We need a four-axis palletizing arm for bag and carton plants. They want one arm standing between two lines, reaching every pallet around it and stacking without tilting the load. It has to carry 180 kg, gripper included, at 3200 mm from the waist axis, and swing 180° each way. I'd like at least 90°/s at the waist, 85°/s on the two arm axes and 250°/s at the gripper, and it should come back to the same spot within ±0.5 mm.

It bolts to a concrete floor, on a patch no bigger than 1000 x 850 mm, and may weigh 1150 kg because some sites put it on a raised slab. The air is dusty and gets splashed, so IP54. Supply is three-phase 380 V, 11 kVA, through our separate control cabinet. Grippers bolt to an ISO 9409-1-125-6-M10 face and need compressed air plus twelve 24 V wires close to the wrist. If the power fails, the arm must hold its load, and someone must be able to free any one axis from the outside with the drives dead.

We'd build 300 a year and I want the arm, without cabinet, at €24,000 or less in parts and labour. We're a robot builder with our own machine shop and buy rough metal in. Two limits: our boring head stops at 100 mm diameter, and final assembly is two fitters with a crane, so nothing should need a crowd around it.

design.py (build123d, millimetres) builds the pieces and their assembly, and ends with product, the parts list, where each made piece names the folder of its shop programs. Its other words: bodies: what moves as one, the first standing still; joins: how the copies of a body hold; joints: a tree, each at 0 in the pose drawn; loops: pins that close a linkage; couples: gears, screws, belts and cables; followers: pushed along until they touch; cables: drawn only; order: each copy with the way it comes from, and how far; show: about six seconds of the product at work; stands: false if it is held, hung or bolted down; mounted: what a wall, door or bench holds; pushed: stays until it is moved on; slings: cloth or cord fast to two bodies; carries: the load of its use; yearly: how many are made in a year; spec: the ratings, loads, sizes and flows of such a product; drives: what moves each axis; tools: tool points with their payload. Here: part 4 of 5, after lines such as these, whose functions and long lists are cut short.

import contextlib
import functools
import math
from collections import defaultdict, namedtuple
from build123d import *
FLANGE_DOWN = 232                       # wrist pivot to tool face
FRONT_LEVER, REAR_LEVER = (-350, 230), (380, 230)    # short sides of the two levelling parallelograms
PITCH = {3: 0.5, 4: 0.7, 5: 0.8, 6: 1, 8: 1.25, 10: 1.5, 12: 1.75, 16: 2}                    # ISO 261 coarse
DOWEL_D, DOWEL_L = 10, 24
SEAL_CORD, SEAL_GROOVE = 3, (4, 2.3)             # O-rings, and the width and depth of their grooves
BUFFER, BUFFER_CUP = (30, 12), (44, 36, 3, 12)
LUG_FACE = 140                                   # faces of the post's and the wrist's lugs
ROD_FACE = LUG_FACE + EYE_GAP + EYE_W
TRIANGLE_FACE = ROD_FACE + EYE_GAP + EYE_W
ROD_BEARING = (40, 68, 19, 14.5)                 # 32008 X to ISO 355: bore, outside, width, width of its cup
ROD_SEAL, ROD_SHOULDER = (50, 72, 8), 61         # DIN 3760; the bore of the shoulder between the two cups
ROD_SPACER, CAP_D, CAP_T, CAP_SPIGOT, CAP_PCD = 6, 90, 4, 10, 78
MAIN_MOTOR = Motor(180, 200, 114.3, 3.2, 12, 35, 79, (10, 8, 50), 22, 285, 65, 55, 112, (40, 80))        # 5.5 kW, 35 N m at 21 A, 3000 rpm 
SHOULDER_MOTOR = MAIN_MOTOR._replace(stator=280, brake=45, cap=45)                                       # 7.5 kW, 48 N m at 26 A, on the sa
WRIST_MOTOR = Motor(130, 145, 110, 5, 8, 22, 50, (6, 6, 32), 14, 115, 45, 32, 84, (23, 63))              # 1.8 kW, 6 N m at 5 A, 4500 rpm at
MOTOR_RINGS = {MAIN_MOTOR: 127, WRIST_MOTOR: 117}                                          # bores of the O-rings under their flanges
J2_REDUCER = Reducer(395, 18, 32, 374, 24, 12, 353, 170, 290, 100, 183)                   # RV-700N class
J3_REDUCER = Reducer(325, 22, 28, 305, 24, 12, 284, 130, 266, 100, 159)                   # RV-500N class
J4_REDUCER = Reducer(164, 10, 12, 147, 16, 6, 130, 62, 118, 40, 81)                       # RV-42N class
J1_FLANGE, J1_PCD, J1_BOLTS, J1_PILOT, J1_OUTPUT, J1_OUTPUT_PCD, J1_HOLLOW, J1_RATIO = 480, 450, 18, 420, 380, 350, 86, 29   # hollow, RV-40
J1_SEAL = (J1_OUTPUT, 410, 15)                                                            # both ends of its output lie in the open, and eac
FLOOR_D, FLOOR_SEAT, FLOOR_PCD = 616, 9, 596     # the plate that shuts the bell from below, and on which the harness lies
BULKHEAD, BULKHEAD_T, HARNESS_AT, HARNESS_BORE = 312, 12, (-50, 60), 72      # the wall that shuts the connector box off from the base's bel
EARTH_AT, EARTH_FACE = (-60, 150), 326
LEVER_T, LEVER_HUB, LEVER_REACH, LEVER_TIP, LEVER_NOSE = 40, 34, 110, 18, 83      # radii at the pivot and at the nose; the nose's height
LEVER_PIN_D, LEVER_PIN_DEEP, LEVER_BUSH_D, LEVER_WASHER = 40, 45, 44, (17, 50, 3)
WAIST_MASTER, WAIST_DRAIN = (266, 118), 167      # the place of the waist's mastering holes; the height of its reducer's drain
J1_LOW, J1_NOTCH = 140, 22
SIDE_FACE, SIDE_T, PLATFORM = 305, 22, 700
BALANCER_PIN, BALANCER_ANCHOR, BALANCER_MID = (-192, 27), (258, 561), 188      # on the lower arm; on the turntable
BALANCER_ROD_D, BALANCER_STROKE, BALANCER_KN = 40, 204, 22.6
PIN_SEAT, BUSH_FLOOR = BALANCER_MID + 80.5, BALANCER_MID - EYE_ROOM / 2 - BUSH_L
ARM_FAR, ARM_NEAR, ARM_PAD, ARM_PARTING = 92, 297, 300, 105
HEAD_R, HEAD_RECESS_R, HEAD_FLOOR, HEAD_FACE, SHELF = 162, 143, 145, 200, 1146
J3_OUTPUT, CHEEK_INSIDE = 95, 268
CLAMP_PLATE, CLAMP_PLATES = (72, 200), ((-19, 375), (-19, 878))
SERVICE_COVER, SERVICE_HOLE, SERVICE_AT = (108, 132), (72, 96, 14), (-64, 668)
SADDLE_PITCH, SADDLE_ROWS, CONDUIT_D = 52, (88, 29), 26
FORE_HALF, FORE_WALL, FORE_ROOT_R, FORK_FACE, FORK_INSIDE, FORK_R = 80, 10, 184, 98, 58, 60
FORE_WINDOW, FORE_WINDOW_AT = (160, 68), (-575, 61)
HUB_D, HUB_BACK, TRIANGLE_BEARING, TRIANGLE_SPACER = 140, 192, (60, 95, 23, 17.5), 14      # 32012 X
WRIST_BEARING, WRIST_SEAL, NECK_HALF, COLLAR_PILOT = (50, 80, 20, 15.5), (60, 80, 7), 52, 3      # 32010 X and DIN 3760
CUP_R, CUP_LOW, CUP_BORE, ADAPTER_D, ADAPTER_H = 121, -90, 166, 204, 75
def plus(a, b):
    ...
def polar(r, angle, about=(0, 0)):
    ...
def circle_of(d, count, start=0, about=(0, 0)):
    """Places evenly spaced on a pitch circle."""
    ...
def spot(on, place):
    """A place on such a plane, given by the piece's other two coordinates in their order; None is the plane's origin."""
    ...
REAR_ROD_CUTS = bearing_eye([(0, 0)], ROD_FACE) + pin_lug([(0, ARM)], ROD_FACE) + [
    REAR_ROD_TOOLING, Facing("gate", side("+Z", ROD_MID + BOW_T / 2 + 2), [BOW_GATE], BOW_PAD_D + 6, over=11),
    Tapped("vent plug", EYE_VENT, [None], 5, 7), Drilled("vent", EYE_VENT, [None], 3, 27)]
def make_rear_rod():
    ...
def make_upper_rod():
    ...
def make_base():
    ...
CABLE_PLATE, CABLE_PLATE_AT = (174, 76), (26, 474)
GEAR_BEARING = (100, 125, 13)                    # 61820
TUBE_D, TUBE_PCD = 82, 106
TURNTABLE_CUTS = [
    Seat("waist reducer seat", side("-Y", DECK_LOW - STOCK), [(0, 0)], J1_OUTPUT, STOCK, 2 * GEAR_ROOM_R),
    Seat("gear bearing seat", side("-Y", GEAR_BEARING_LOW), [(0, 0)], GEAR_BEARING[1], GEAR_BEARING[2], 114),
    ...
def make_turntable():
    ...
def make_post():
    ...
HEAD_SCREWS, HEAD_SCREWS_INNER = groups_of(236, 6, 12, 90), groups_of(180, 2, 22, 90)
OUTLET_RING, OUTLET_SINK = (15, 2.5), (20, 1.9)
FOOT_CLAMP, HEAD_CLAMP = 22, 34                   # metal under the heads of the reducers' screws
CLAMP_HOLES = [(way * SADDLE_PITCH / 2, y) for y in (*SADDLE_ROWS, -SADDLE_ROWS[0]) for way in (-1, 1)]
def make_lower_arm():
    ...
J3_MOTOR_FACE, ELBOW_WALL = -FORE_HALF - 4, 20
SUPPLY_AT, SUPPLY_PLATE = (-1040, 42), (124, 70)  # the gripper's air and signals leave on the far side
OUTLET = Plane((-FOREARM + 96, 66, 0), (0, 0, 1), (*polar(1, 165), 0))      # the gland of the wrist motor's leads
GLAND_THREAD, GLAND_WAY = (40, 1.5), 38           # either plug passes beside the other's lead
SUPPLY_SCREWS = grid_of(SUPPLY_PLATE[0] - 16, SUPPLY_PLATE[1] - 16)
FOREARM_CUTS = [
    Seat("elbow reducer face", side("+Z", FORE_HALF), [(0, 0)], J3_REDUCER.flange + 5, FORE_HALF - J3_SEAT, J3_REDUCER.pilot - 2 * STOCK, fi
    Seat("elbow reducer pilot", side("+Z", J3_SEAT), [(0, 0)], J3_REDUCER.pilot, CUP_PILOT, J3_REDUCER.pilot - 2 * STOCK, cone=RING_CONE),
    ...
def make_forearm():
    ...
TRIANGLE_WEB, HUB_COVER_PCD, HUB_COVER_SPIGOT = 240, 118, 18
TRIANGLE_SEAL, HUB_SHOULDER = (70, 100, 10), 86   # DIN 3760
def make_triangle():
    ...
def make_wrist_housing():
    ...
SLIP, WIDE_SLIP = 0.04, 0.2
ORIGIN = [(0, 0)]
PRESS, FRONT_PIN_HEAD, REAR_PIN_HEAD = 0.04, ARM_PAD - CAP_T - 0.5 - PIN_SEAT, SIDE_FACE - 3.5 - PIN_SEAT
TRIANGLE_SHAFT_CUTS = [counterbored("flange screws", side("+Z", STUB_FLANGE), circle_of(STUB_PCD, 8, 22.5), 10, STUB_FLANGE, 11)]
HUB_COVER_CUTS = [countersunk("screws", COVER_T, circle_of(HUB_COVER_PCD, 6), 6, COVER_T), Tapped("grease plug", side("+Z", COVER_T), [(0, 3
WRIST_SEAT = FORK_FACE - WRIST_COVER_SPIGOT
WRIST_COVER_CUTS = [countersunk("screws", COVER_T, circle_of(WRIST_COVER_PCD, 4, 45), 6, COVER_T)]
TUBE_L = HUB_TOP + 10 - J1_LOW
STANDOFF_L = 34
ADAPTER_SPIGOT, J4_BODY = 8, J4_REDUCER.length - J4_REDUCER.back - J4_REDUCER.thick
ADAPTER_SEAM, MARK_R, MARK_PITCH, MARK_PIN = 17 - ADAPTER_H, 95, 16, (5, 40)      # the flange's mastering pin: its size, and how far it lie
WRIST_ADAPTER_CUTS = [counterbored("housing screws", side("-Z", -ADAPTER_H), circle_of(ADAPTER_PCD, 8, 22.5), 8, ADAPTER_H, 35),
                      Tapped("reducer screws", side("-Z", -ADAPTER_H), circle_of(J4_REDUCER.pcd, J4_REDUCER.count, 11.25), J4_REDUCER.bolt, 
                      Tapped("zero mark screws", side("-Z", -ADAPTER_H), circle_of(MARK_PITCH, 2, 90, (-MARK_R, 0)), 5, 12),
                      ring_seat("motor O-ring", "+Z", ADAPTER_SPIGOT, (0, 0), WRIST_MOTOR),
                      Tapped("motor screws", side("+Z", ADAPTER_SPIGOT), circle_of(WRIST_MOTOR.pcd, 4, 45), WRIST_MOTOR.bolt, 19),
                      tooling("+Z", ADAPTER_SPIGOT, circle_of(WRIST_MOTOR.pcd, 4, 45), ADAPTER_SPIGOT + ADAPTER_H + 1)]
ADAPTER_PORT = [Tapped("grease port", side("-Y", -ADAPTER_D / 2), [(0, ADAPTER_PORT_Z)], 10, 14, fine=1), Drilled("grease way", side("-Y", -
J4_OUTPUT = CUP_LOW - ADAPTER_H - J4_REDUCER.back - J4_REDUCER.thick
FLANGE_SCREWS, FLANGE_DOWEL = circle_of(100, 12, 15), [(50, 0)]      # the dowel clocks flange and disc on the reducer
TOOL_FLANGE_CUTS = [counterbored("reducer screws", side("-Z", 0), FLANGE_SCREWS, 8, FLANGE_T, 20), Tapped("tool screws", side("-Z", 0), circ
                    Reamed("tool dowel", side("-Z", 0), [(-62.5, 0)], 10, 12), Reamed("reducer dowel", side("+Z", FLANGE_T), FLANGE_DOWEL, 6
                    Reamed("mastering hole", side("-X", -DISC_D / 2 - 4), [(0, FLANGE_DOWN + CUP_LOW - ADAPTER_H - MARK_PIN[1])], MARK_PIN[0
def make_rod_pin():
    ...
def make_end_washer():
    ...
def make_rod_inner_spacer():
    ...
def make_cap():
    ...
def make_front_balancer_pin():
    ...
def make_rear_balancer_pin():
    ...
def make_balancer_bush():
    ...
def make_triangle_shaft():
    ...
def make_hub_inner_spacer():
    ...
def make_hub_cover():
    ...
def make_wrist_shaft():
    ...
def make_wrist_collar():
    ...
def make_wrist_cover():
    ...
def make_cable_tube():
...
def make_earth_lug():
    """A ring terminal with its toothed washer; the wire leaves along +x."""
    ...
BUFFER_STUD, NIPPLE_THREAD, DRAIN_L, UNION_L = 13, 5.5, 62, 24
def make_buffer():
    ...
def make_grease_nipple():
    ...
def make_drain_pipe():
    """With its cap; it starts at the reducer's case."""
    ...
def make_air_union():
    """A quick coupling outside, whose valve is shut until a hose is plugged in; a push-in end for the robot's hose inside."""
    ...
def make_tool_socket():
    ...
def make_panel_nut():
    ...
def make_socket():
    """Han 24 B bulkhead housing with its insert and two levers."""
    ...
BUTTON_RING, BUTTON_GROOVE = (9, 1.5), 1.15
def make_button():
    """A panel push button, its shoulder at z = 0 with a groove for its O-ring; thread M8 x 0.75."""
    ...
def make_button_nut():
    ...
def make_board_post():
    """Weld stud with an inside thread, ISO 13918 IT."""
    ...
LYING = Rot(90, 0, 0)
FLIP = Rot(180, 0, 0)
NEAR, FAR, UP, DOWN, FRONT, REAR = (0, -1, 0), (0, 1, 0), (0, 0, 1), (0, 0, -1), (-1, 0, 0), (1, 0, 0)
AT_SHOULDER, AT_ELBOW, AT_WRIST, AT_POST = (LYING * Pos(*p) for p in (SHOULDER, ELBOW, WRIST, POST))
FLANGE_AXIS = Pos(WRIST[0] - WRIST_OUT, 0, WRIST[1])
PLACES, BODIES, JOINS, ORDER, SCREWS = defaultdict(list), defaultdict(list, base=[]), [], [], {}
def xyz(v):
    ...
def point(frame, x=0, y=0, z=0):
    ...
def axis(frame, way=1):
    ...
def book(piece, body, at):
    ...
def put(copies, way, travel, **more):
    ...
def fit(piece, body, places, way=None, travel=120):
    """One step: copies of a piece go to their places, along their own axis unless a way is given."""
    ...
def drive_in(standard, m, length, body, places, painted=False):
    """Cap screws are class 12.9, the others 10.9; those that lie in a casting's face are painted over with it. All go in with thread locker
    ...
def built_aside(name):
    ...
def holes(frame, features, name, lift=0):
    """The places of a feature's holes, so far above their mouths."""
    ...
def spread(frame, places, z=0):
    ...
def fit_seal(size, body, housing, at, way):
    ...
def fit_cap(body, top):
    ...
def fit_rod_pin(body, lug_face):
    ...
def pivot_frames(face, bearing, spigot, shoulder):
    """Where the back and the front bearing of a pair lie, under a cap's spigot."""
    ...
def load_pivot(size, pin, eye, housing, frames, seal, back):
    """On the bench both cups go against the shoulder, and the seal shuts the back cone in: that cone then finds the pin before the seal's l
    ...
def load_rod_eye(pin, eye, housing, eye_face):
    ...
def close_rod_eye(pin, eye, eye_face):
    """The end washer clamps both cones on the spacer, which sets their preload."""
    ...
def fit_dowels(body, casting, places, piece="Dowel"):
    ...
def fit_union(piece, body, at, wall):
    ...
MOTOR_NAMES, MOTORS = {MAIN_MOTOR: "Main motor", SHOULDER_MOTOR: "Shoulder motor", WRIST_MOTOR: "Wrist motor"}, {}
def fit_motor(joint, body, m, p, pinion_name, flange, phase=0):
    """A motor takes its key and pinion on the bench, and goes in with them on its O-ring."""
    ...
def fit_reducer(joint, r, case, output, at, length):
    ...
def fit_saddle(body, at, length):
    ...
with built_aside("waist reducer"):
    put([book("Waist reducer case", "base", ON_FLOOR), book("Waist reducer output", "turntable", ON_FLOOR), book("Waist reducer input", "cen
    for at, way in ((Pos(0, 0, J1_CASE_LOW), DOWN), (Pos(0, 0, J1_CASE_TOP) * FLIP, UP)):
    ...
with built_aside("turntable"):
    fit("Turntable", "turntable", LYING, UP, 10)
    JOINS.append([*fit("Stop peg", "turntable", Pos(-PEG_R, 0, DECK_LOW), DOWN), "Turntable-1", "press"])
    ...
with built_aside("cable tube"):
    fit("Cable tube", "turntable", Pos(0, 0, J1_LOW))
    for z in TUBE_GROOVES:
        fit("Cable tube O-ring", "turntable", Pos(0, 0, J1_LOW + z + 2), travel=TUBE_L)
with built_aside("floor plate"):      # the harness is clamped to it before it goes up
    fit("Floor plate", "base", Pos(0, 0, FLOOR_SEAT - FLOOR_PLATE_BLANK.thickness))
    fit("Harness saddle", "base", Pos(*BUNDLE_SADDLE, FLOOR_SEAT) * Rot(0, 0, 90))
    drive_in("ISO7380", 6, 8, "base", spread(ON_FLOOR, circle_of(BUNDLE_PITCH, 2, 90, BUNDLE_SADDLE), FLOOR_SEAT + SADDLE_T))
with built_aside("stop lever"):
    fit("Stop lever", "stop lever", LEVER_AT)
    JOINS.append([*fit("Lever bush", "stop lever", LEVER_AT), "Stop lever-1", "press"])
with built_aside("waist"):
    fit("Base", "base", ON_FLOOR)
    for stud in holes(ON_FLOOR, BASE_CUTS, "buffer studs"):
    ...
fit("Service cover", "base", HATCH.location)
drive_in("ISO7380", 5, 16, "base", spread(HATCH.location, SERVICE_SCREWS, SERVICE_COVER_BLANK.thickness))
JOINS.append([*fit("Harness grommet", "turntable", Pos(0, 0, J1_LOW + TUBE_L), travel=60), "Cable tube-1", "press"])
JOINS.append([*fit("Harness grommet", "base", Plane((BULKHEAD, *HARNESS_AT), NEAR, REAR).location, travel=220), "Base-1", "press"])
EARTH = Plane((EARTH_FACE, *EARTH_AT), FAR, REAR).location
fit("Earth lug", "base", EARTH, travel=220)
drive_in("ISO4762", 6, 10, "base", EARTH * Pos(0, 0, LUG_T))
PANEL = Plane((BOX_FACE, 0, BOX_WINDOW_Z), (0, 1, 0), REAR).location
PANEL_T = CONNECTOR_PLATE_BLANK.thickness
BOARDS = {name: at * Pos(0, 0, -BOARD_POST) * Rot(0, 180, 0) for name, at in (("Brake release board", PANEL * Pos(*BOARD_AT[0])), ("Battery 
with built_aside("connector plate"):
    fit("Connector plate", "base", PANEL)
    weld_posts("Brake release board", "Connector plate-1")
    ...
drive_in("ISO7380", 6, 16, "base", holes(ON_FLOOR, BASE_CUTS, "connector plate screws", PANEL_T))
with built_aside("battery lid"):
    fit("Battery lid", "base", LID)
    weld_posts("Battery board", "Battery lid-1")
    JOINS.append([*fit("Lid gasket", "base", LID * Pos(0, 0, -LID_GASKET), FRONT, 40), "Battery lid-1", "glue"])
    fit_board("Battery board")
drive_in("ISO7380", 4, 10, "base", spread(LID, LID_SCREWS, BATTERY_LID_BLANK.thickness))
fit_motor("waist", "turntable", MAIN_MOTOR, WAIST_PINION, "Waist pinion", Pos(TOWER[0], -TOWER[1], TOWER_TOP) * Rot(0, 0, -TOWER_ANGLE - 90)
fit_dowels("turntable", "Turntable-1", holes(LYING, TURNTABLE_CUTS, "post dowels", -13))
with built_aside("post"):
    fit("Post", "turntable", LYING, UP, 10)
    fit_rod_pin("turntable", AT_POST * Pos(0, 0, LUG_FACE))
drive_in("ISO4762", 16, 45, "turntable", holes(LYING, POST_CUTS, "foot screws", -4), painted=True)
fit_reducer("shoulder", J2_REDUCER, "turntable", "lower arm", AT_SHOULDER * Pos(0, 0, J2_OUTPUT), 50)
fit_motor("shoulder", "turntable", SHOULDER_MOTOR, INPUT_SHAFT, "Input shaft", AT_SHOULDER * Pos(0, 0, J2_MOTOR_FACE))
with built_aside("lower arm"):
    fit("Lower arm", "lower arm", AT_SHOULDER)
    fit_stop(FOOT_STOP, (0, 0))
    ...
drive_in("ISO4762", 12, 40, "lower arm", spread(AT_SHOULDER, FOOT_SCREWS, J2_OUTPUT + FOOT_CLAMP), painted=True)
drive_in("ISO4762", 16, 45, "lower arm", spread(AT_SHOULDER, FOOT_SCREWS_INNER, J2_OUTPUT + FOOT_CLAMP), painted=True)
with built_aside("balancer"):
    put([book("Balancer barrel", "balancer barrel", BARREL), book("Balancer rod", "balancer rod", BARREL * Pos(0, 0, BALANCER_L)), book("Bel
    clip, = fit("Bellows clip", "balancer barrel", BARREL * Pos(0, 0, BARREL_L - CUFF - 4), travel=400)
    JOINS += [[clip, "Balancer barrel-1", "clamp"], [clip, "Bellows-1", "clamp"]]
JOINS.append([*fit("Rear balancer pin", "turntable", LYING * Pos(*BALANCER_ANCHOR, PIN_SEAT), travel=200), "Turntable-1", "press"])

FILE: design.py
fit("Grease plug", "turntable", LYING * Pos(*BALANCER_ANCHOR, PIN_SEAT + REAR_PIN_HEAD - 2), travel=40)
drive_in("ISO4026", 10, 16, "turntable", holes(LYING, TURNTABLE_CUTS, "balancer pin set screw", PRESS / 2 - 3))
JOINS.append([*fit("Front balancer pin", "lower arm", AT_SHOULDER * Pos(*BALANCER_PIN, PIN_SEAT), travel=200), "Lower arm-1", "press"])
fit_cap("lower arm", AT_SHOULDER * Pos(*BALANCER_PIN, ARM_PAD))

# ---------------------------------------------------------------- elbow and forearm
with built_aside("forearm"):
    fit("Forearm", "forearm", AT_ELBOW)
    fit_reducer("elbow", J3_REDUCER, "forearm", "lower arm", AT_ELBOW * Pos(0, 0, J3_OUTPUT), 45)
    fit("Grease plug", "forearm", holes(AT_ELBOW, FOREARM_CUTS, "elbow grease ports"), travel=60)
    FITTING, = holes(AT_ELBOW, FOREARM_CUTS, "conduit fitting seat")
    fit("Conduit fitting", "forearm", FITTING)
    drive_in("ISO4762", 5, 12, "forearm", holes(AT_ELBOW, FOREARM_CUTS, "conduit fitting screws", 6))
    GLAND = AT_ELBOW * OUTLET.location
    fit("Gland", "forearm", GLAND, travel=60)
put(["@forearm"], FAR, 300)
drive_in("ISO4762", 12, 50, "lower arm", spread(AT_ELBOW, HEAD_SCREWS, J3_OUTPUT + HEAD_CLAMP), painted=True)
drive_in("ISO4762", 16, 60, "lower arm", spread(AT_ELBOW, HEAD_SCREWS_INNER, J3_OUTPUT + HEAD_CLAMP), painted=True)
fit_motor("elbow", "forearm", MAIN_MOTOR, INPUT_SHAFT, "Input shaft", AT_ELBOW * Pos(0, 0, J3_MOTOR_FACE) * Rot(0, 0, 180), 180)
SUPPLY = AT_ELBOW * Pos(*SUPPLY_AT, -FORE_HALF) * FLIP
SUPPLY_ENDS = spread(SUPPLY, SUPPLY_PORTS, SUPPLY_PLATE_BLANK.thickness)
with built_aside("supply plate"):
    fit("Supply plate", "forearm", SUPPLY)
    for name, at in zip(("Air union", "Tool socket"), SUPPLY_ENDS):
        fit_union(name, "forearm", at, SUPPLY_PLATE_BLANK.thickness)
put(["@supply plate"], FAR, 60)
drive_in("ISO7380", 5, 16, "forearm", spread(SUPPLY, SUPPLY_SCREWS, SUPPLY_PLATE_BLANK.thickness))
STUB = AT_ELBOW * Pos(0, 0, HEAD_FLOOR)
fit("Triangle shaft", "lower arm", STUB)
drive_in("ISO4762", 10, 25, "lower arm", holes(STUB, TRIANGLE_SHAFT_CUTS, "flange screws", -11))

# ---------------------------------------------------------------- wrist
ADAPTER, J4_FACE = FLANGE_AXIS * Pos(0, 0, CUP_LOW), FLANGE_AXIS * Pos(0, 0, J4_OUTPUT)
TOOL_FACE = FLANGE_AXIS * Pos(0, 0, -FLANGE_DOWN)
with built_aside("wrist"):
    fit("Wrist housing", "wrist", AT_WRIST)
    fit_rod_pin("wrist", AT_WRIST * Pos(*FRONT_LEVER, LUG_FACE))
    fit("Wrist adapter", "wrist", ADAPTER, DOWN)
    drive_in("ISO4762", 8, 55, "wrist", holes(ADAPTER, WRIST_ADAPTER_CUTS, "housing screws", -35))
    fit("Grease nipple", "wrist", holes(ADAPTER, ADAPTER_PORT, "grease port"), travel=60)
    fit_reducer("flange", J4_REDUCER, "wrist", "flange", J4_FACE * FLIP, 25)
    fit_motor("flange", "wrist", WRIST_MOTOR, WRIST_INPUT_SHAFT, "Wrist input shaft", ADAPTER * Pos(0, 0, ADAPTER_SPIGOT) * FLIP)
    fit("Grease plug", "flange", J4_FACE * FLIP * Pos(0, 0, 7), travel=40)
    fit_dowels("flange", "Flange reducer output-1", spread(J4_FACE * FLIP, FLANGE_DOWEL, -8.5), "Flange dowel")
    fit("Output disc", "flange", J4_FACE, DOWN)
    fit("Tool flange", "flange", TOOL_FACE, DOWN)
    drive_in("ISO4762", 8, 40, "flange", holes(TOOL_FACE, TOOL_FLANGE_CUTS, "reducer screws", -20))
    fit("Zero mark", "wrist", ADAPTER * Pos(-MARK_R, 0, -ADAPTER_H), DOWN)
    drive_in("ISO4762", 5, 55, "wrist", holes(ADAPTER, WRIST_ADAPTER_CUTS, "zero mark screws", MARK_SIZE[2]))
put(["@wrist"], FRONT, 300)
FORK_SIDES = (AT_WRIST, AT_WRIST * FLIP)
for ear in FORK_SIDES:
    fit("Wrist collar", "wrist", ear * Pos(0, 0, NECK_HALF - COLLAR_PILOT))
    fit_seal(WRIST_SEAL, "forearm", "Forearm-1", ear * Pos(0, 0, FORK_INSIDE), axis(ear))      # flush with the ear's inside, by a stepped mandrel
    put([book(f"Bearing 32010 {part}", body, ear * Pos(0, 0, WRIST_SEAT - WRIST_BEARING[2])) for part, body in (("cone", "wrist"), ("cup", "forearm"))], axis(ear), 120)
fit("Wrist shaft", "wrist", AT_WRIST, travel=240)
fit("Locknut KM10", "wrist", FORK_SIDES[1] * Pos(0, 0, WRIST_SEAT))
for ear in FORK_SIDES:
    fit("Wrist cover", "forearm", ear * Pos(0, 0, FORK_FACE))
    drive_in("ISO10642", 6, 16, "forearm", holes(ear * Pos(0, 0, FORK_FACE), WRIST_COVER_CUTS, "screws"), painted=True)

# ---------------------------------------------------------------- levelling rods and triangle
FRONT_PIVOT, REAR_PIVOT, WRIST_PIVOT = AT_ELBOW * Pos(*FRONT_LEVER), AT_ELBOW * Pos(*REAR_LEVER), AT_WRIST * Pos(*FRONT_LEVER)
for rod, origin, eye, lug, carrier in (("Rear rod", AT_POST, AT_POST, REAR_PIVOT, "turntable"), ("Upper rod", FRONT_PIVOT, WRIST_PIVOT, FRONT_PIVOT, "wrist")):
    with built_aside(rod.lower()):
        fit(rod, rod.lower(), origin)
        load_rod_eye(carrier, rod.lower(), f"{rod}-1", eye * Pos(0, 0, ROD_FACE))
        fit_rod_pin(rod.lower(), lug * Pos(0, 0, ROD_FACE))
    put([f"@{rod.lower()}"], NEAR, 200)
    close_rod_eye(carrier, rod.lower(), eye * Pos(0, 0, ROD_FACE))
fit("Cap plug", "rear rod", holes(AT_POST, REAR_ROD_CUTS, "vent plug", -0.5), travel=40)
HUB_FACE, PIVOTS = AT_ELBOW * Pos(0, 0, TRIANGLE_FACE), {"upper rod": FRONT_PIVOT * Pos(0, 0, TRIANGLE_FACE), "rear rod": REAR_PIVOT * Pos(0, 0, TRIANGLE_FACE)}
HUB_FLOOR, HUB_FRONT = pivot_frames(HUB_FACE, TRIANGLE_BEARING, HUB_COVER_SPIGOT, TRIANGLE_SPACER)
with built_aside("triangle"):
    fit("Triangle", "triangle", AT_ELBOW)
    load_pivot("32012", "lower arm", "triangle", "Triangle-1", (HUB_FLOOR, HUB_FRONT), TRIANGLE_SEAL, AT_ELBOW * Pos(0, 0, HUB_BACK))
    for rod, pivot in PIVOTS.items():
        load_rod_eye(rod, "triangle", "Triangle-1", pivot)
put(["@triangle"], NEAR, 200)      # the hub is 30 on its shaft before the rods' pins enter, and a prop holds each rod at its place
fit("Hub inner spacer", "lower arm", HUB_FLOOR * Pos(0, 0, TRIANGLE_BEARING[2]))
fit("Bearing 32012 cone", "lower arm", HUB_FRONT, NEAR)
fit("Locknut KM12", "lower arm", HUB_FRONT * FLIP)
fit("Hub cover", "triangle", HUB_FACE)
drive_in("ISO10642", 6, 16, "triangle", holes(HUB_FACE, HUB_COVER_CUTS, "screws"), painted=True)
fit("Grease plug", "triangle", holes(HUB_FACE, HUB_COVER_CUTS, "grease plug"), travel=40)
for rod, pivot in PIVOTS.items():
    close_rod_eye(rod, "triangle", pivot)

# ---------------------------------------------------------------- what carries the conduit
SERVICE = AT_SHOULDER * Pos(*SERVICE_AT, ARM_PAD)
fit("Service cover", "lower arm", SERVICE)
drive_in("ISO7380", 5, 16, "lower arm", spread(SERVICE, SERVICE_SCREWS, SERVICE_COVER_BLANK.thickness))
for at, turn in zip(CLAMP_PLATES, (180, 0)):
    plate = AT_SHOULDER * Pos(*at, ARM_PAD) * Rot(0, 0, turn)
    fit("Clamp plate", "lower arm", plate)
    drive_in("ISO7380", 6, 20, "lower arm", spread(plate, CLAMP_HOLES[-2:], CLAMP_PLATE_BLANK.thickness))
    for y in SADDLE_ROWS:
        fit_saddle("lower arm", plate * Pos(0, y, CLAMP_PLATE_BLANK.thickness), 20)
SIDE_COVER = LYING * Pos(*CABLE_PLATE_AT, SIDE_FACE + STANDOFF_L)
LOW_SADDLE = SIDE_COVER * Pos(CABLE_SADDLE, 0) * FLIP * Rot(0, 0, 90)
with built_aside("cable plate"):
    fit("Cable plate", "turntable", SIDE_COVER)
    fit_saddle("turntable", LOW_SADDLE, 8)
fit("Plate spacer", "turntable", spread(SIDE_COVER, CABLE_PLATE_SCREWS, -STANDOFF_L))
put(["@cable plate"], NEAR, 120)
drive_in("ISO7380", 6, 50, "turntable", spread(SIDE_COVER, CABLE_PLATE_SCREWS, CABLE_PLATE_BLANK.thickness))
BRACKET = AT_ELBOW * Pos(*BRACKET_AT, TRIANGLE_FACE) * Rot(0, 0, BRACKET_TILT)
HIGH_SADDLE = BRACKET * Plane(spot(BRACKET_TAPS.on, BRACKET_SADDLE), (0, 0, 1), (0, 1, 0)).location * Rot(0, 0, -SADDLE_SKEW)
fit("Conduit bracket", "triangle", BRACKET)
drive_in("ISO7380", 8, 16, "triangle", spread(BRACKET, BRACKET_HOLES, BRACKET_T))
fit_saddle("triangle", HIGH_SADDLE, 8)


# ================================================================ harness
Station = namedtuple("Station", "body at heading")
BOARD_LEAD, BUTTON_LEAD, EARTH_LEAD = 6, 3, 5


def station(body, at, heading):
    return Station(body, Vector(at), Vector(heading).normalized())


def run(d, *corners, bend=0):
    """Stations along straight stretches between corners (body, place), with bends of three and a half diameters unless their radius is given."""
    places = [Vector(at) for _, at in corners]
    ways = [(b - a).normalized() for a, b in zip(places, places[1:])]
    stations = [Station(corners[0][0], places[0], ways[0])]
    for (body, _), at, a, b in zip(corners[1:], places[1:], ways, ways[1:]):
        reach = (bend or 3.5 * d) * math.tan(math.radians(a.get_angle(b)) / 2)
        stations += [Station(body, at - a * reach, a), Station(body, at + b * reach, b)] if reach > 2 else [Station(body, at, b)]
    return stations + [Station(corners[-1][0], places[-1], ways[-1])]


def inside(bundle, u, v):
    """The stations of a lead that lies off a bundle's middle."""
    across, stations = Vector(UP), []
    for before, s in zip(bundle[:1] + bundle, bundle):
        across -= (before.heading + s.heading) * (across.dot(s.heading) / (1 + before.heading.dot(s.heading)))
        stations.append(Station(s.body, s.at + across * u + s.heading.cross(across) * v, s.heading))
    return stations


def on(body, *places):
    return [(body, at) for at in places]


def plugged(joint, k, body, straight):
    """The last two corners of a lead: in line with its plug, and the plug."""
    end = MOTORS[joint]["ends"][k]
    return on(body, point(end, z=straight), end.position)


CLAMP_LINE = AT_SHOULDER * Pos(CLAMP_PLATES[0][0], 0, ARM_PAD + CLAMP_PLATE_BLANK.thickness + IN_SADDLE)
# The conduit is one hybrid cable, its sheath extruded on the cores and the hose. It bows out before the elbow and loops behind it,
# with slack for the shoulder's and the elbow's whole range
CONDUIT = [station("turntable", point(LOW_SADDLE, z=IN_SADDLE) + Vector(SADDLE_W / 2, 0, 0), FRONT),
           station("turntable", point(LYING, -163, 471, 324), FRONT),
           station("lower arm", point(CLAMP_LINE, y=90), UP),
           station("lower arm", point(CLAMP_LINE, y=CLAMP_PLATES[1][1] + CLAMP_PLATE[1] / 2), UP),
           station("triangle", point(AT_ELBOW, -80, -12, 415), (-0.15, 0.04, 1)),
           station("triangle", point(AT_ELBOW, -121, 163, 404), (-0.24, 0.28, 0.93)),
           station("triangle", point(AT_ELBOW, -144, 275, 334), (-0.17, 0.72, 0.68)),
           station("triangle", point(HIGH_SADDLE, z=IN_SADDLE), xyz(point(HIGH_SADDLE, y=-1) - HIGH_SADDLE.position)),
           station("triangle", point(AT_ELBOW, -233, 315, 73), (0.05, 0.92, -0.38)),
           station("triangle", point(AT_ELBOW, -176, 299, -109), (0.29, 0.95, -0.1)),
           station("triangle", point(AT_ELBOW, -135, 274, -257), (0.24, 0.94, -0.25)),
           station("forearm", point(AT_ELBOW, -153, 164, -399), (-0.4, 0.12, -0.91)),
           station("forearm", point(FITTING, z=186), NEAR),
           station("forearm", point(FITTING, z=-18), NEAR)]


# From the bulkhead's grommet the bundle steps down onto the floor plate and under its saddle. Behind that it lies in a slack loop round the bell: 1.2 m take the waist's 180 degrees.
LOOP_R, TUBE_TOP, CONDUIT_R, BREAKOUT = 96, J1_LOW + TUBE_L - 4, 80, BULKHEAD + 14
LOOP_OUT, LOOP_LEVEL = BUNDLE_SADDLE[1], FLOOR_SEAT + IN_BUNDLE_SADDLE
LOOP = run(0, *on("base", *[(x, y, HARNESS_AT[1]) for x, y in ((BREAKOUT, HARNESS_AT[0]), (215, HARNESS_AT[0]), (180, 32))],
                  *[(x, y, LOOP_LEVEL) for x, y in ((145, 114), (110, LOOP_OUT), (-LOOP_OUT, LOOP_OUT), (-LOOP_OUT, -LOOP_OUT), (0, -LOOP_OUT), (0, 0))]),
           ("turntable", (0, 0, TUBE_TOP)), bend=LOOP_R)
# In the connector box each lead lies in a slack turn of its own, so that the plate comes 250 off its seat: the turn's x and y, and its two heights.
SLACK = {"waist power": (394, 118, 150, 26), "shoulder power": (416, 48, 144, 30), "elbow power": (372, 86, 140, 40), "wrist power": (356, 58, 152, 80),
         "waist encoder": (428, 112, 144, 24), "shoulder encoder": (406, 20, 158, 38), "elbow encoder": (378, 56, 70, 124), "wrist encoder": (394, 54, 44, 104),
         "air": (386, 80, 54, 130), "gripper": (436, 72, 112, 52), "battery": (448, 126, 34, 110)}
# The rows of the leads' contacts in the power socket and in the signal socket
SOCKET_ROWS = ({"earth": 48, "brakes": 37, "shoulder power": 22, "waist power": 2, "elbow power": -17, "wrist power": -36},
               {"brake supply": 44, "gripper": 20, "wrist encoder": 8, "elbow encoder": -4, "shoulder encoder": -20, "waist encoder": -32, "battery": -44})
TERMINALS = {"air": (*AIR_INLET, PANEL_T - UNION_L), **{lead: (at[0], row, PANEL_T - 22) for at, rows in zip(SOCKETS, SOCKET_ROWS) for lead, row in rows.items()}}


def through_waist(joint, k):
    """A lead's diameter, and its stations from the bulkhead's grommet to the top of the cable tube."""
    d, (x, y) = HARNESS[joint][k]
    return d, inside(LOOP, -y, x)


def from_panel(d, lead, end):
    """From its terminal behind the connector plate, round its slack turn, to a place in the box."""
    start, (x, y, *heights) = point(PANEL, *TERMINALS[lead]), SLACK[lead]
    return run(d, *on("base", start, (x, start.Y, start.Z), *[(x, y, z) for z in heights], (x, end.Y, end.Z), end), bend=3.1 * d)


def low_lead(joint, k, height, straight, *past):
    """From a socket up the waist and across the turntable, past the given places, to the waist's or the shoulder's motor."""
    (d, loop), end = through_waist(joint, k), plugged(joint, k, "turntable", straight)
    rise = loop[-1].at
    above = run(d, *on("turntable", rise, *[(*at, height) for at in ((rise.X, rise.Y), *(past or [(end[0][1].X, end[0][1].Y)]))]), *end)
    return d, from_panel(d, f"{joint} {('power', 'encoder')[k]}", loop[0].at)[:-1] + loop + above[1:]


def arm_harness():
    """Up the waist, under the balancer and out through the side plate, then along the arm into the forearm."""
    (d, loop), first = through_waist("arm", 0), CONDUIT[0].at
    rise = loop[-1].at
    return d, loop + run(d, *on("turntable", rise, (rise.X, rise.Y, first.Z), (90, first.Y, first.Z), first), bend=CONDUIT_R)[1:-1] + CONDUIT


def base_tail(lead, d, off, angle):
    """The conduit's cores leave its sheath in six sleeves of their own, at both of its ends."""
    return d, from_panel(d, lead, through_waist("arm", 0)[1][0].at + Vector(0, *polar(off, angle)))


def forearm_tail(d, u, v, beam, *corners):
    start = CONDUIT[-1].at + Vector(u, 0, v)
    return d, run(d, *on("forearm", start, (start.X, beam, start.Z)), *corners)


def elbow_tail(k, d, u, v, beam):
    """Out by the far window to the elbow's motor."""
    end, window = plugged("elbow", k, "forearm", 120), point(AT_ELBOW, FORE_WINDOW_AT[0] - 20 * k, FORE_WINDOW_AT[1] + 14 * k)
    return forearm_tail(d, u, v, beam, *on("forearm", (window.X, beam, window.Z), (window.X, end[0][1].Y, window.Z)), *end)


def wrist_tail(k, u, v, beam):
    """Along the beam and through the gland to the wrist's motor."""
    (d, x), (out, bow, straight) = GLAND_LEADS[k], WRIST_SLACK[k]
    bore = GLAND * Pos(x, 0)
    return forearm_tail(d, u, v, beam, *on("forearm", point(AT_ELBOW, -700, 70, -beam), point(bore, z=-170), point(bore, z=out)), *on("wrist", point(AT_WRIST, *bow)), *plugged("flange", k, "wrist", straight))


def supply_tail(k, d, u, v, beam):
    """Along the beam to the air union or the tool socket."""
    end = point(SUPPLY_ENDS[k], z=-UNION_L)
    return forearm_tail(d, u, v, beam, *on("forearm", point(AT_ELBOW, FORE_WINDOW_AT[0], 120 - 15 * k, -beam), (end.X, beam, end.Z), end))


def panel_lead(d, plug_at, terminal, depth):
    """From a plug of the brake release board to a terminal behind the connector plate."""
    start = BOARDS["Brake release board"] * Pos(*plug_at, BOARD_BLANK.thickness)
    return d, run(d, *on("base", start.position, point(start, z=depth - BOARD_POST - BOARD_BLANK.thickness), point(PANEL, *terminal[:2], -depth), point(PANEL, *terminal)))


WRIST_SLACK = [(90, (-62, 90, -58), 36), (56, (-58, 88, -78), 25)]      # the wrist's leads bow to the far side, for the forearm's highest lift
EARTH_PIN, EARTH_TURN = PANEL * Pos(*TERMINALS["earth"]), 130
LEADS = [arm_harness(), low_lead("waist", 0, 490, 56, (170, 14), (287, -26)), low_lead("waist", 1, 515, 25, (162, -10)), low_lead("shoulder", 0, 466, 56), low_lead("shoulder", 1, 492, 25),
         base_tail("elbow power", ELBOW_TAIL, 7, 90), base_tail("wrist power", WRIST_LEAD, 8.5, -2), base_tail("air", AIR_HOSE, 9, -67),
         *[base_tail(lead, ENCODER_LEAD, 10, -117 - 42 * k) for k, lead in enumerate(("gripper", "wrist encoder", "elbow encoder"))],
         elbow_tail(0, ELBOW_TAIL, -6, 0, 0), elbow_tail(1, ENCODER_LEAD, -1, 9, 12), wrist_tail(0, 7, 0, -25), wrist_tail(1, 0, -9, -13), supply_tail(0, AIR_HOSE, 6, 7, -38), supply_tail(1, ENCODER_LEAD, 6, -8, -48),
         (EARTH_LEAD, run(EARTH_LEAD, *on("base", EARTH_PIN.position, point(EARTH_PIN, z=-46), (point(EARTH_PIN, z=-46).X, EARTH_TURN, 156), point(EARTH, EARTH_TURN - EARTH_AT[0], -10, 3.2), point(EARTH, 30, 0, 3.2), point(EARTH, 21, 0, 3.2)))),
         panel_lead(BOARD_LEAD, BRAKE_PLUGS["supply"], TERMINALS["brake supply"], 44),
         panel_lead(BOARD_LEAD, BRAKE_PLUGS["brakes"], TERMINALS["brakes"], 54),
         (BOARD_LEAD, from_panel(BOARD_LEAD, "battery", point(BOARDS["Battery board"], *BATTERY_PLUG, BOARD_BLANK.thickness))),
         *[panel_lead(BUTTON_LEAD, plus(BRAKE_PLUGS["buttons"], (3 * k - 4.5, 0)), (*at, -16), 32 + 3 * k) for k, at in enumerate(BUTTONS)]]


if __name__ == "__main__":
    assembly = Compound(children=[
        PLACES["Waist reducer case"][0] * make_waist_reducer_case(),  # Waist reducer case-1
        PLACES["Waist reducer output"][0] * make_waist_reducer_output(),  # Waist reducer output-1
        PLACES["Waist reducer input"][0] * make_waist_reducer_input(),  # Waist reducer input-1
        *[at * lip_seal(*J1_SEAL) for at in PLACES["Seal 380x410"]],  # Seal 380x410
        PLACES["Centre gear"][0] * make_centre_gear(),  # Centre gear-1
        PLACES["Gear bearing inner ring"][0] * ball_race(*GEAR_BEARING, False),  # Gear bearing inner ring-1
        PLACES["Gear bearing outer ring"][0] * ball_race(*GEAR_BEARING, True),  # Gear bearing outer ring-1
        PLACES["Turntable"][0] * make_turntable(),  # Turntable-1
        PLACES["Stop peg"][0] * make_stop_peg(),  # Stop peg-1
        *[at * screw("ISO4026", 10, 8) for at in PLACES["Grease plug"]],  # Grease plug
        *[at * make_grease_nipple() for at in PLACES["Grease nipple"]],  # Grease nipple
        *[at * make_balancer_bush() for at in PLACES["Balancer bush"]],  # Balancer bush
        PLACES["Drain pipe"][0] * make_drain_pipe(),  # Drain pipe-1
        PLACES["Cable tube"][0] * make_cable_tube(),  # Cable tube-1
        *[at * o_ring(TUBE_D - 4.6, 3) for at in PLACES["Cable tube O-ring"]],  # Cable tube O-ring
        PLACES["Base"][0] * make_base(),  # Base-1
        PLACES["Stop lever"][0] * make_stop_lever(),  # Stop lever-1
        PLACES["Lever bush"][0] * ring(LEVER_PIN_D + SLIP, LEVER_BUSH_D, LEVER_T),  # Lever bush-1
        PLACES["Lever pin"][0] * make_lever_pin(),  # Lever pin-1
        PLACES["Lever washer"][0] * ring(*LEVER_WASHER),  # Lever washer-1
        PLACES["Floor plate"][0] * make_floor_plate(),  # Floor plate-1
        PLACES["Harness saddle"][0] * make_harness_saddle(),  # Harness saddle-1
        *[at * make_harness_grommet() for at in PLACES["Harness grommet"]],  # Harness grommet
        PLACES["Earth lug"][0] * make_earth_lug(),  # Earth lug-1
        PLACES["Connector plate"][0] * make_connector_plate(),  # Connector plate-1
        *[at * make_board_post() for at in PLACES["Board post"]],  # Board post

        PLACES["Gasket"][0] * make_gasket(),  # Gasket-1
        PLACES["Power socket"][0] * make_socket(),  # Power socket-1
        PLACES["Signal socket"][0] * make_socket(),  # Signal socket-1
        *[at * make_air_union() for at in PLACES["Air union"]],  # Air union
        *[at * make_panel_nut() for at in PLACES["Panel nut"]],  # Panel nut
        *[at * o_ring(*BUTTON_RING) for at in PLACES["Button O-ring"]],  # Button O-ring
        *[at * make_button() for at in PLACES["Brake release button"]],  # Brake release button
        *[at * make_button_nut() for at in PLACES["Button nut"]],  # Button nut
        PLACES["Brake release board"][0] * make_brake_release_board(),  # Brake release board-1
        PLACES["Battery lid"][0] * make_battery_lid(),  # Battery lid-1
        PLACES["Lid gasket"][0] * make_lid_gasket(),  # Lid gasket-1
        PLACES["Battery board"][0] * make_battery_board(),  # Battery board-1
        *[at * motor_stator(MAIN_MOTOR) for at in PLACES["Main motor stator"]],  # Main motor stator
        *[at * motor_rotor(MAIN_MOTOR) for at in PLACES["Main motor rotor"]],  # Main motor rotor
        *[at * motor_brake(MAIN_MOTOR) for at in PLACES["Main motor brake"]],  # Main motor brake
        *[at * motor_encoder(MAIN_MOTOR) for at in PLACES["Main motor encoder"]],  # Main motor encoder
        *[at * o_ring(MOTOR_RINGS[MAIN_MOTOR], SEAL_CORD) for at in PLACES["Main motor O-ring"]],  # Main motor O-ring
        *[at * motor_key(MAIN_MOTOR) for at in PLACES["Main motor key"]],  # Main motor key
        PLACES["Waist pinion"][0] * make_waist_pinion(),  # Waist pinion-1
        *[at * plug(*MAIN_MOTOR.plug) for at in PLACES["Power plug"]],  # Power plug
        PLACES["Wrist power plug"][0] * plug(*WRIST_MOTOR.plug),  # Wrist power plug-1
        *[at * plug(*ENCODER_PLUG) for at in PLACES["Encoder plug"]],  # Encoder plug
        *[at * dowel(DOWEL_D, DOWEL_L) for at in PLACES["Dowel"]],  # Dowel
        PLACES["Post"][0] * make_post(),  # Post-1
        *[at * make_rod_pin() for at in PLACES["Rod pin"]],  # Rod pin
        *[at * make_end_washer() for at in PLACES["End washer"]],  # End washer
        PLACES["Shoulder reducer case"][0] * reducer_case(J2_REDUCER),  # Shoulder reducer case-1
        PLACES["Shoulder reducer output"][0] * reducer_output(J2_REDUCER),  # Shoulder reducer output-1
        PLACES["Shoulder reducer input"][0] * reducer_input(J2_REDUCER),  # Shoulder reducer input-1
        PLACES["Shoulder reducer O-ring"][0] * o_ring(J2_REDUCER.pilot - 4.6, 3),  # Shoulder reducer O-ring-1
        PLACES["Shoulder motor stator"][0] * motor_stator(SHOULDER_MOTOR),  # Shoulder motor stator-1
        PLACES["Shoulder motor rotor"][0] * motor_rotor(SHOULDER_MOTOR),  # Shoulder motor rotor-1
        PLACES["Shoulder motor brake"][0] * motor_brake(SHOULDER_MOTOR),  # Shoulder motor brake-1
        PLACES["Shoulder motor encoder"][0] * motor_encoder(SHOULDER_MOTOR),  # Shoulder motor encoder-1
        *[at * make_input_shaft() for at in PLACES["Input shaft"]],  # Input shaft
        PLACES["Lower arm"][0] * make_lower_arm(),  # Lower arm-1
        *[at * make_stop_block() for at in PLACES["Stop block"]],  # Stop block
        *[at * make_buffer_cup() for at in PLACES["Buffer cup"]],  # Buffer cup
        *[at * make_buffer() for at in PLACES["Buffer"]],  # Buffer
        *[at * o_ring(*OUTLET_RING) for at in PLACES["Outlet O-ring"]],  # Outlet O-ring
        PLACES["Balancer barrel"][0] * make_balancer_barrel(),  # Balancer barrel-1
        PLACES["Balancer rod"][0] * make_balancer_rod(),  # Balancer rod-1
        PLACES["Bellows"][0] * make_bellows(),  # Bellows-1
        PLACES["Bellows clip"][0] * make_bellows_clip(),  # Bellows clip-1
        PLACES["Rear balancer pin"][0] * make_rear_balancer_pin(),  # Rear balancer pin-1
        PLACES["Front balancer pin"][0] * make_front_balancer_pin(),  # Front balancer pin-1
        *[at * make_cap() for at in PLACES["Cap"]],  # Cap
        *[at * screw("ISO4026", 5, CAP_T) for at in PLACES["Cap plug"]],  # Cap plug
        PLACES["Forearm"][0] * make_forearm(),  # Forearm-1
        PLACES["Elbow reducer case"][0] * reducer_case(J3_REDUCER),  # Elbow reducer case-1
        PLACES["Elbow reducer output"][0] * reducer_output(J3_REDUCER),  # Elbow reducer output-1
        PLACES["Elbow reducer input"][0] * reducer_input(J3_REDUCER),  # Elbow reducer input-1
        PLACES["Elbow reducer O-ring"][0] * o_ring(J3_REDUCER.pilot - 4.6, 3),  # Elbow reducer O-ring-1
        PLACES["Conduit fitting"][0] * make_conduit_fitting(),  # Conduit fitting-1
        PLACES["Gland"][0] * make_gland(),  # Gland-1
        PLACES["Supply plate"][0] * make_supply_plate(),  # Supply plate-1
        PLACES["Tool socket"][0] * make_tool_socket(),  # Tool socket-1
        PLACES["Triangle shaft"][0] * make_triangle_shaft(),  # Triangle shaft-1
        PLACES["Wrist housing"][0] * make_wrist_housing(),  # Wrist housing-1
        PLACES["Wrist adapter"][0] * make_wrist_adapter(),  # Wrist adapter-1
        PLACES["Flange reducer case"][0] * reducer_case(J4_REDUCER),  # Flange reducer case-1
        PLACES["Flange reducer output"][0] * reducer_output(J4_REDUCER),  # Flange reducer output-1
        PLACES["Flange reducer input"][0] * reducer_input(J4_REDUCER),  # Flange reducer input-1
        PLACES["Flange reducer O-ring"][0] * o_ring(J4_REDUCER.pilot - 4.6, 3),  # Flange reducer O-ring-1
        PLACES["Wrist motor stator"][0] * motor_stator(WRIST_MOTOR),  # Wrist motor stator-1
        PLACES["Wrist motor rotor"][0] * motor_rotor(WRIST_MOTOR),  # Wrist motor rotor-1
        PLACES["Wrist motor brake"][0] * motor_brake(WRIST_MOTOR),  # Wrist motor brake-1
        PLACES["Wrist motor encoder"][0] * motor_encoder(WRIST_MOTOR),  # Wrist motor encoder-1
        PLACES["Wrist motor O-ring"][0] * o_ring(MOTOR_RINGS[WRIST_MOTOR], SEAL_CORD),  # Wrist motor O-ring-1
        PLACES["Wrist motor key"][0] * motor_key(WRIST_MOTOR),  # Wrist motor key-1
        PLACES["Wrist input shaft"][0] * make_wrist_input_shaft(),  # Wrist input shaft-1
        PLACES["Flange dowel"][0] * dowel(6, 28),  # Flange dowel-1
        PLACES["Output disc"][0] * make_output_disc(),  # Output disc-1
        PLACES["Tool flange"][0] * make_tool_flange(),  # Tool flange-1
        PLACES["Zero mark"][0] * make_zero_mark(),  # Zero mark-1
        *[at * make_wrist_collar() for at in PLACES["Wrist collar"]],  # Wrist collar
        *[at * lip_seal(*WRIST_SEAL) for at in PLACES["Seal 60x80"]],  # Seal 60x80
        *[at * taper_cone(*WRIST_BEARING) for at in PLACES["Bearing 32010 cone"]],  # Bearing 32010 cone
        *[at * taper_cup(*WRIST_BEARING) for at in PLACES["Bearing 32010 cup"]],  # Bearing 32010 cup
        PLACES["Wrist shaft"][0] * make_wrist_shaft(),  # Wrist shaft-1
        PLACES["Locknut KM10"][0] * locknut(WRIST_BEARING[0], 70, 11),  # Locknut KM10-1
        *[at * make_wrist_cover() for at in PLACES["Wrist cover"]],  # Wrist cover
        PLACES["Rear rod"][0] * make_rear_rod(),  # Rear rod-1
        *[at * lip_seal(*ROD_SEAL) for at in PLACES["Seal 50x72"]],  # Seal 50x72
        *[at * taper_cone(*ROD_BEARING) for at in PLACES["Bearing 32008 cone"]],  # Bearing 32008 cone
        *[at * taper_cup(*ROD_BEARING) for at in PLACES["Bearing 32008 cup"]],  # Bearing 32008 cup
        *[at * make_rod_inner_spacer() for at in PLACES["Rod inner spacer"]],  # Rod inner spacer
        PLACES["Upper rod"][0] * make_upper_rod(),  # Upper rod-1
        PLACES["Triangle"][0] * make_triangle(),  # Triangle-1
        PLACES["Seal 70x100"][0] * lip_seal(*TRIANGLE_SEAL),  # Seal 70x100-1
        *[at * taper_cone(*TRIANGLE_BEARING) for at in PLACES["Bearing 32012 cone"]],  # Bearing 32012 cone
        *[at * taper_cup(*TRIANGLE_BEARING) for at in PLACES["Bearing 32012 cup"]],  # Bearing 32012 cup
        PLACES["Hub inner spacer"][0] * make_hub_inner_spacer(),  # Hub inner spacer-1
        PLACES["Locknut KM12"][0] * locknut(TRIANGLE_BEARING[0], 80, 11),  # Locknut KM12-1
        PLACES["Hub cover"][0] * make_hub_cover(),  # Hub cover-1
        *[at * make_service_cover() for at in PLACES["Service cover"]],  # Service cover
        *[at * make_clamp_plate() for at in PLACES["Clamp plate"]],  # Clamp plate
        *[at * make_saddle() for at in PLACES["Saddle"]],  # Saddle
        PLACES["Cable plate"][0] * make_cable_plate(),  # Cable plate-1
        *[at * make_plate_spacer() for at in PLACES["Plate spacer"]],  # Plate spacer
        PLACES["Conduit bracket"][0] * make_conduit_bracket(),  # Conduit bracket-1
        *[at * screw("ISO7380", 3, 6) for at in PLACES["Button screw M3x6"]],  # Button screw M3x6
        *[at * screw("ISO7380", 4, 8) for at in PLACES["Button screw M4x8"]],  # Button screw M4x8
        *[at * screw("ISO7380", 4, 10) for at in PLACES["Button screw M4x10"]],  # Button screw M4x10
        *[at * screw("ISO7380", 5, 16) for at in PLACES["Button screw M5x16"]],  # Button screw M5x16
        *[at * screw("ISO7380", 6, 8) for at in PLACES["Button screw M6x8"]],  # Button screw M6x8
        *[at * screw("ISO7380", 6, 16) for at in PLACES["Button screw M6x16"]],  # Button screw M6x16
        *[at * screw("ISO7380", 6, 20) for at in PLACES["Button screw M6x20"]],  # Button screw M6x20
        *[at * screw("ISO7380", 6, 50) for at in PLACES["Button screw M6x50"]],  # Button screw M6x50
        *[at * screw("ISO7380", 8, 16) for at in PLACES["Button screw M8x16"]],  # Button screw M8x16
        *[at * screw("ISO4762", 5, 12) for at in PLACES["Cap screw M5x12"]],  # Cap screw M5x12
        *[at * screw("ISO4762", 5, 55) for at in PLACES["Cap screw M5x55"]],  # Cap screw M5x55
        PLACES["Cap screw M6x10"][0] * screw("ISO4762", 6, 10),  # Cap screw M6x10-1
        *[at * screw("ISO4762", 6, 16) for at in PLACES["Cap screw M6x16"]],  # Cap screw M6x16
        *[at * screw("ISO4762", 6, 25) for at in PLACES["Cap screw M6x25 painted"]],  # Cap screw M6x25 painted
        PLACES["Cap screw M6x40"][0] * screw("ISO4762", 6, 40),  # Cap screw M6x40-1
        *[at * screw("ISO4762", 8, 30) for at in PLACES["Cap screw M8x30"]],  # Cap screw M8x30
        *[at * screw("ISO4762", 8, 40) for at in PLACES["Cap screw M8x40"]],  # Cap screw M8x40
        *[at * screw("ISO4762", 8, 45) for at in PLACES["Cap screw M8x45"]],  # Cap screw M8x45
        *[at * screw("ISO4762", 8, 55) for at in PLACES["Cap screw M8x55"]],  # Cap screw M8x55
        *[at * screw("ISO4762", 10, 25) for at in PLACES["Cap screw M10x25"]],  # Cap screw M10x25
        *[at * screw("ISO4762", 10, 60) for at in PLACES["Cap screw M10x60"]],  # Cap screw M10x60
        *[at * screw("ISO4762", 12, 40) for at in PLACES["Cap screw M12x40"]],  # Cap screw M12x40
        *[at * screw("ISO4762", 12, 40) for at in PLACES["Cap screw M12x40 painted"]],  # Cap screw M12x40 painted
        *[at * screw("ISO4762", 12, 45) for at in PLACES["Cap screw M12x45 painted"]],  # Cap screw M12x45 painted
        *[at * screw("ISO4762", 12, 50) for at in PLACES["Cap screw M12x50 painted"]],  # Cap screw M12x50 painted
        PLACES["Cap screw M16x20"][0] * screw("ISO4762", 16, 20),  # Cap screw M16x20-1
        *[at * screw("ISO4762", 16, 45) for at in PLACES["Cap screw M16x45 painted"]],  # Cap screw M16x45 painted
        *[at * screw("ISO4762", 16, 60) for at in PLACES["Cap screw M16x60 painted"]],  # Cap screw M16x60 painted
        *[at * screw("ISO4762", 16, 90) for at in PLACES["Cap screw M16x90"]],  # Cap screw M16x90
        *[at * screw("ISO4762", 16, 180) for at in PLACES["Cap screw M16x180"]],  # Cap screw M16x180
        *[at * screw("ISO10642", 4, 12) for at in PLACES["Countersunk screw M4x12"]],  # Countersunk screw M4x12
        *[at * screw("ISO10642", 6, 16) for at in PLACES["Countersunk screw M6x16 painted"]],  # Countersunk screw M6x16 painted
        *[at * screw("ISO10642", 12, 30) for at in PLACES["Countersunk screw M12x30"]],  # Countersunk screw M12x30
        PLACES["Set screw M10x16"][0] * screw("ISO4026", 10, 16),  # Set screw M10x16-1
    ])

YELLOW, BLACK_PAINT, BLACKENED = "#e3c832 paint", "#26262a paint", "blackened steel"
CAST, ALLOY, C45, GEAR_STEEL, MILD = "cast steel", "alloy steel 42CrMo4", "steel C45", "case-hardening steel 16MnCr5", "mild steel S235"


def made(material, finish, *names):
    return {name: {"folder": name.lower().replace(" ", "_"), "material": material, "finish": finish} for name in names}


def thread(m, start, end, male=False, pitch=None):
    return {"male": male, "d": m, "pitch": pitch or PITCH[m], "from": xyz(start), "to": xyz(end)}


def tapped(m, places, z, depth):
    return [thread(m, (*p, z), (*p, z - depth)) for p in places]


def bought(name, grams, finish="steel", material="steel", **more):
    return {"bought": name, "grams": grams, "finish": finish, "material": material, **more}


def motor_pieces(m, sold_as, grams):
    name, (power, encoder) = MOTOR_NAMES[m], socket_places(m)
    socket = lambda at, size, pitch=1: [thread(size[0], at, plus(at, (-PLUG_GRIP - 1, 0, 0)), True, pitch)]
    return {f"{name} stator": bought(sold_as, grams[0], BLACK_PAINT, threads=socket(power, m.plug, 1 if m == WRIST_MOTOR else 1.5)),
            f"{name} rotor": bought(sold_as, grams[1], threads=tapped(end_screw(m), ORIGIN, m.shaft_l, 2.4 * end_screw(m))),
            f"{name} brake": bought(sold_as, grams[2], BLACK_PAINT),
            f"{name} encoder": bought(sold_as, grams[3], BLACK_PAINT, "aluminium", threads=socket(encoder, ENCODER_PLUG))}


def reducer_pieces(name, r, size, grams, finish):
    sold_as = f"cycloidal reducer {size}, ratio {r.ratio}, with main bearings and output seal"
    return {f"{name} reducer case": bought(sold_as, grams[0], finish),
            f"{name} reducer output": bought(sold_as, grams[1], threads=[t for m, places, depth in output_holes(r) for t in tapped(m, places, 0, depth)]
                                             + [thread(10, (0, 0, 7), (0, 0, -14), pitch=1)] * (r == J4_REDUCER)),
            f"{name} reducer input": bought(sold_as, grams[2]),
            f"{name} reducer O-ring": {"bought": f"ORING {r.pilot - 4.6:g}x3"}}


def hinge(name, carrier, body, at, way=NEAR, **more):
    return {"name": name, "type": "hinge", "on": carrier, "moves": body, "at": xyz(at.position), "axis": xyz(way), **more}


def reduction(joint, follower, ratio):
    name = f"{joint.capitalize()} reducer"
    return {"follows": follower, "drive": joint, "ratio": ratio, "between": [f"{name} input-1", f"{name} output-1"], "unit": True}


WAIST_REDUCER = f"hollow cycloidal reducer RV-400C class, ratio {J1_RATIO}, with main bearings and a seat for a shaft seal at each end"
GAS_SPRING = f"gas spring balancer 100 x 770, stroke {BALANCER_STROKE}, {BALANCER_KN} kN, with charging valve, cloth bellows on its rod and grooved bronze bushes"
# The elbow's hinge counts from the lower arm: its angle and the shoulder's add up to J3, which the controller holds within J3_RANGE.
# A hinge can't state that, so each of the two runs through its range where the other leaves it room
ELBOW_RANGE = (-90, 42)

product = {
    "name": "Four-axis palletizing robot, 180 kg, 3200 mm",
    "yearly": 300,
    "pieces": {
        **made(CAST, YELLOW, "Base", "Turntable", "Post", "Lower arm", "Forearm", "Triangle", "Rear rod", "Upper rod", "Wrist housing"),
        **made(ALLOY, BLACKENED, "Rod pin", "Triangle shaft", "Wrist shaft", "Front balancer pin", "Stop peg", "Stop lever", "Lever pin"),
        **made(ALLOY, YELLOW, "Rear balancer pin"),
        **made(GEAR_STEEL, "steel", "Waist pinion", "Centre gear", "Input shaft", "Wrist input shaft"),
        **made(C45, YELLOW, "Hub cover", "Wrist cover", "Wrist adapter", "Output disc"),
        **made(C45, BLACKENED, "Cap", "End washer", "Rod inner spacer", "Hub inner spacer", "Balancer bush", "Wrist collar", "Cable tube", "Tool flange",
               "Buffer cup", "Stop block", "Zero mark", "Plate spacer"),
        **made(MILD, BLACK_PAINT, "Clamp plate", "Service cover", "Cable plate", "Connector plate", "Battery lid", "Floor plate", "Supply plate", "Conduit bracket"),
        **made("FR4", "green plastic", "Brake release board", "Battery board"),
        **motor_pieces(MAIN_MOTOR, "AC servo motor 400 V 5.5 kW, 35 N m, 21 A, 3000 rpm, with 24 V brake, absolute encoder and thermal protector", (16500, 6500, 3300, 700)),
        **motor_pieces(SHOULDER_MOTOR, "AC servo motor 400 V 7.5 kW, 48 N m, 26 A, 3000 rpm, with 24 V brake, absolute encoder and thermal protector", (21000, 9000, 3300, 700)),
        **motor_pieces(WRIST_MOTOR, "AC servo motor 400 V 1.8 kW, 6 N m, 5 A, 4500 rpm, with 24 V brake, absolute encoder and thermal protector", (4800, 1600, 1200, 300)),
        **{f"{MOTOR_NAMES[m]} key": bought("parallel key DIN 6885 A {}x{}x{}".format(*m.key), round(math.prod(m.key) * 0.0075)) for m in MOTOR_RINGS},
        **{f"{MOTOR_NAMES[m]} O-ring": {"bought": f"ORING {bore}x{SEAL_CORD}"} for m, bore in MOTOR_RINGS.items()},
        "Waist reducer case": bought(WAIST_REDUCER, 33000, YELLOW, threads=[thread(10, (0, J1_PILOT / 2, WAIST_DRAIN), (0, J1_OUTPUT / 2 + 10, WAIST_DRAIN), pitch=1)]),
        "Waist reducer output": bought(WAIST_REDUCER, 73000, threads=tapped(6, circle_of(TUBE_PCD, 4, 45), J1_LOW, -14)),
        "Waist reducer input": bought(WAIST_REDUCER, 4000, threads=tapped(8, circle_of(GEAR_PCD, 8), GEAR_SEAT, 18)),
        "Cable tube O-ring": {"bought": f"ORING {TUBE_D - 4.6:g}x3"},
        **reducer_pieces("Shoulder", J2_REDUCER, "RV-700N class", (38000, 63500, 500), YELLOW),
        **reducer_pieces("Elbow", J3_REDUCER, "RV-500N class", (9500, 47000, 500), YELLOW),
        **reducer_pieces("Flange", J4_REDUCER, "RV-42N class", (2000, 4100, 200), YELLOW),
        "Balancer barrel": bought(GAS_SPRING, 9500, BLACK_PAINT),
        "Balancer rod": bought(GAS_SPRING, 5500, BLACK_PAINT),
        "Bellows": bought(GAS_SPRING, 60, "black fabric", "fabric"),
        "Bellows clip": bought("hose clip 100 x 12", 40, "stainless steel", "stainless steel"),
        **{f"Bearing {size} {part}": bought(f"taper roller bearing {size} X", round(grams * share)) for size, grams in (("32008", 270), ("32010", 370), ("32012", 590)) for part, share in (("cone", 0.65), ("cup", 0.35))},
        **{f"Gear bearing {part} ring": bought("ball bearing 61820", 155) for part in ("inner", "outer")},
        **{f"Seal {a}x{b}": bought(f"radial shaft seal DIN 3760 {a}x{b}x{c} NBR", grams, "black rubber", "rubber NBR")
           for (a, b, c), grams in ((ROD_SEAL, 18), (WRIST_SEAL, 20), (TRIANGLE_SEAL, 25), (J1_SEAL, 380))},
        "Locknut KM10": bought("locknut KM10, M50x1.5, self-locking", 140, threads=[thread(WRIST_BEARING[0], (0, 0, 0), (0, 0, 11), pitch=1.5)]),
        "Locknut KM12": bought("locknut KM12, M60x2, self-locking", 170, threads=[thread(TRIANGLE_BEARING[0], (0, 0, 0), (0, 0, 11), pitch=2)]),
        "Grease plug": bought("taper plug DIN 906 M10x1, with sealing coat", 3, threads=[thread(10, (0, 0, 0), (0, 0, -8), True, 1)]),      # its taper is left out
        "Grease nipple": bought("grease nipple DIN 71412 A M10x1", 6, "zinc steel", threads=[thread(10, (0, 0, 0), (0, 0, -NIPPLE_THREAD), True, 1)]),
        "Drain pipe": bought(f"extension piece M10x1 x {DRAIN_L}, with cap", 45, "zinc steel", threads=[thread(10, (0, 0, 0), (0, 0, -8), True, 1)]),
        "Outlet O-ring": {"bought": "ORING {}x{}".format(*OUTLET_RING)},
        "Cap plug": bought("self-locking socket plug M5x4, with sealing patch", 0.4, BLACKENED, threads=[thread(5, (0, 0, 0), (0, 0, -CAP_T), True)]),
        "Harness grommet": bought("slit multi-cable grommet 72, five holes, EPDM", 110, "black rubber", "rubber EPDM"),
        "Gasket": bought("self-adhesive closed-cell foam gasket strip 12 x 6", 9, "black rubber", "foam"),
        "Lid gasket": bought("self-adhesive gasket strip 12 x 2, EPDM", 10, "black rubber", "rubber EPDM"),
        "Lever bush": bought(f"wrapped bush ISO 3547 {LEVER_PIN_D}x{LEVER_BUSH_D}x{LEVER_T}, steel lined with PTFE, 250 MPa standing", 80),
        "Lever washer": bought("large washer ISO 7093 16, 300 HV", 41, BLACKENED),
        "Harness saddle": bought(f"two-hole saddle for a bundle of {BUNDLE_D}, rubber-lined", 50, "zinc steel"),
        "Earth lug": bought("earth ring terminal M6 for 6 mm2, with toothed washer", 3, "brass", "brass"),
        "Dowel": {"bought": f"ISO2338 {DOWEL_D}x{DOWEL_L}"},
        "Flange dowel": {"bought": "ISO2338 6x28"},
        "Buffer": bought("polyurethane buffer {} x {} with M8 stud".format(*BUFFER), 25, "black rubber", "polyurethane", threads=[thread(8, (0, 0, 0), (0, 0, -BUFFER_STUD), True)]),
        "Saddle": bought("two-hole saddle for cable 26, with gripping rib", 25, "zinc steel"),
        "Conduit fitting": bought("split flanged gland for cable 26", 55, "black plastic", "PA6"),
        "Gland": bought("split cable gland M40x1.5 with insert for 9 and 6", 45, "black plastic", "PA6", threads=[thread(GLAND_THREAD[0], (0, 0, 0), (0, 0, -11), True, GLAND_THREAD[1])]),
        **{name: bought(f"keyed round plug M{d}, {what}", grams, "black plastic", "zinc", threads=[thread(d, (0, 0, 0), (0, 0, -PLUG_GRIP), pitch=pitch)])
           for name, d, pitch, what, grams in (("Power plug", MAIN_MOTOR.plug[0], 1.5, "4 + 4 poles, 630 V 70 A", 320), ("Wrist power plug", WRIST_MOTOR.plug[0], 1, "4 + 4 poles, 630 V 30 A", 110),
                                               ("Encoder plug", ENCODER_PLUG[0], 1, "9 poles", 50))},
        "Power socket": bought("Han 24 B bulkhead socket with its seal, modular insert, 10 x 70 A 1000 V, 8 x 16 A 400 V and earth", 560, "aluminium", "aluminium"),
        "Signal socket": bought("Han 24 B bulkhead socket with its seal, insert 64 D, 64 x 10 A", 470, "aluminium", "aluminium"),
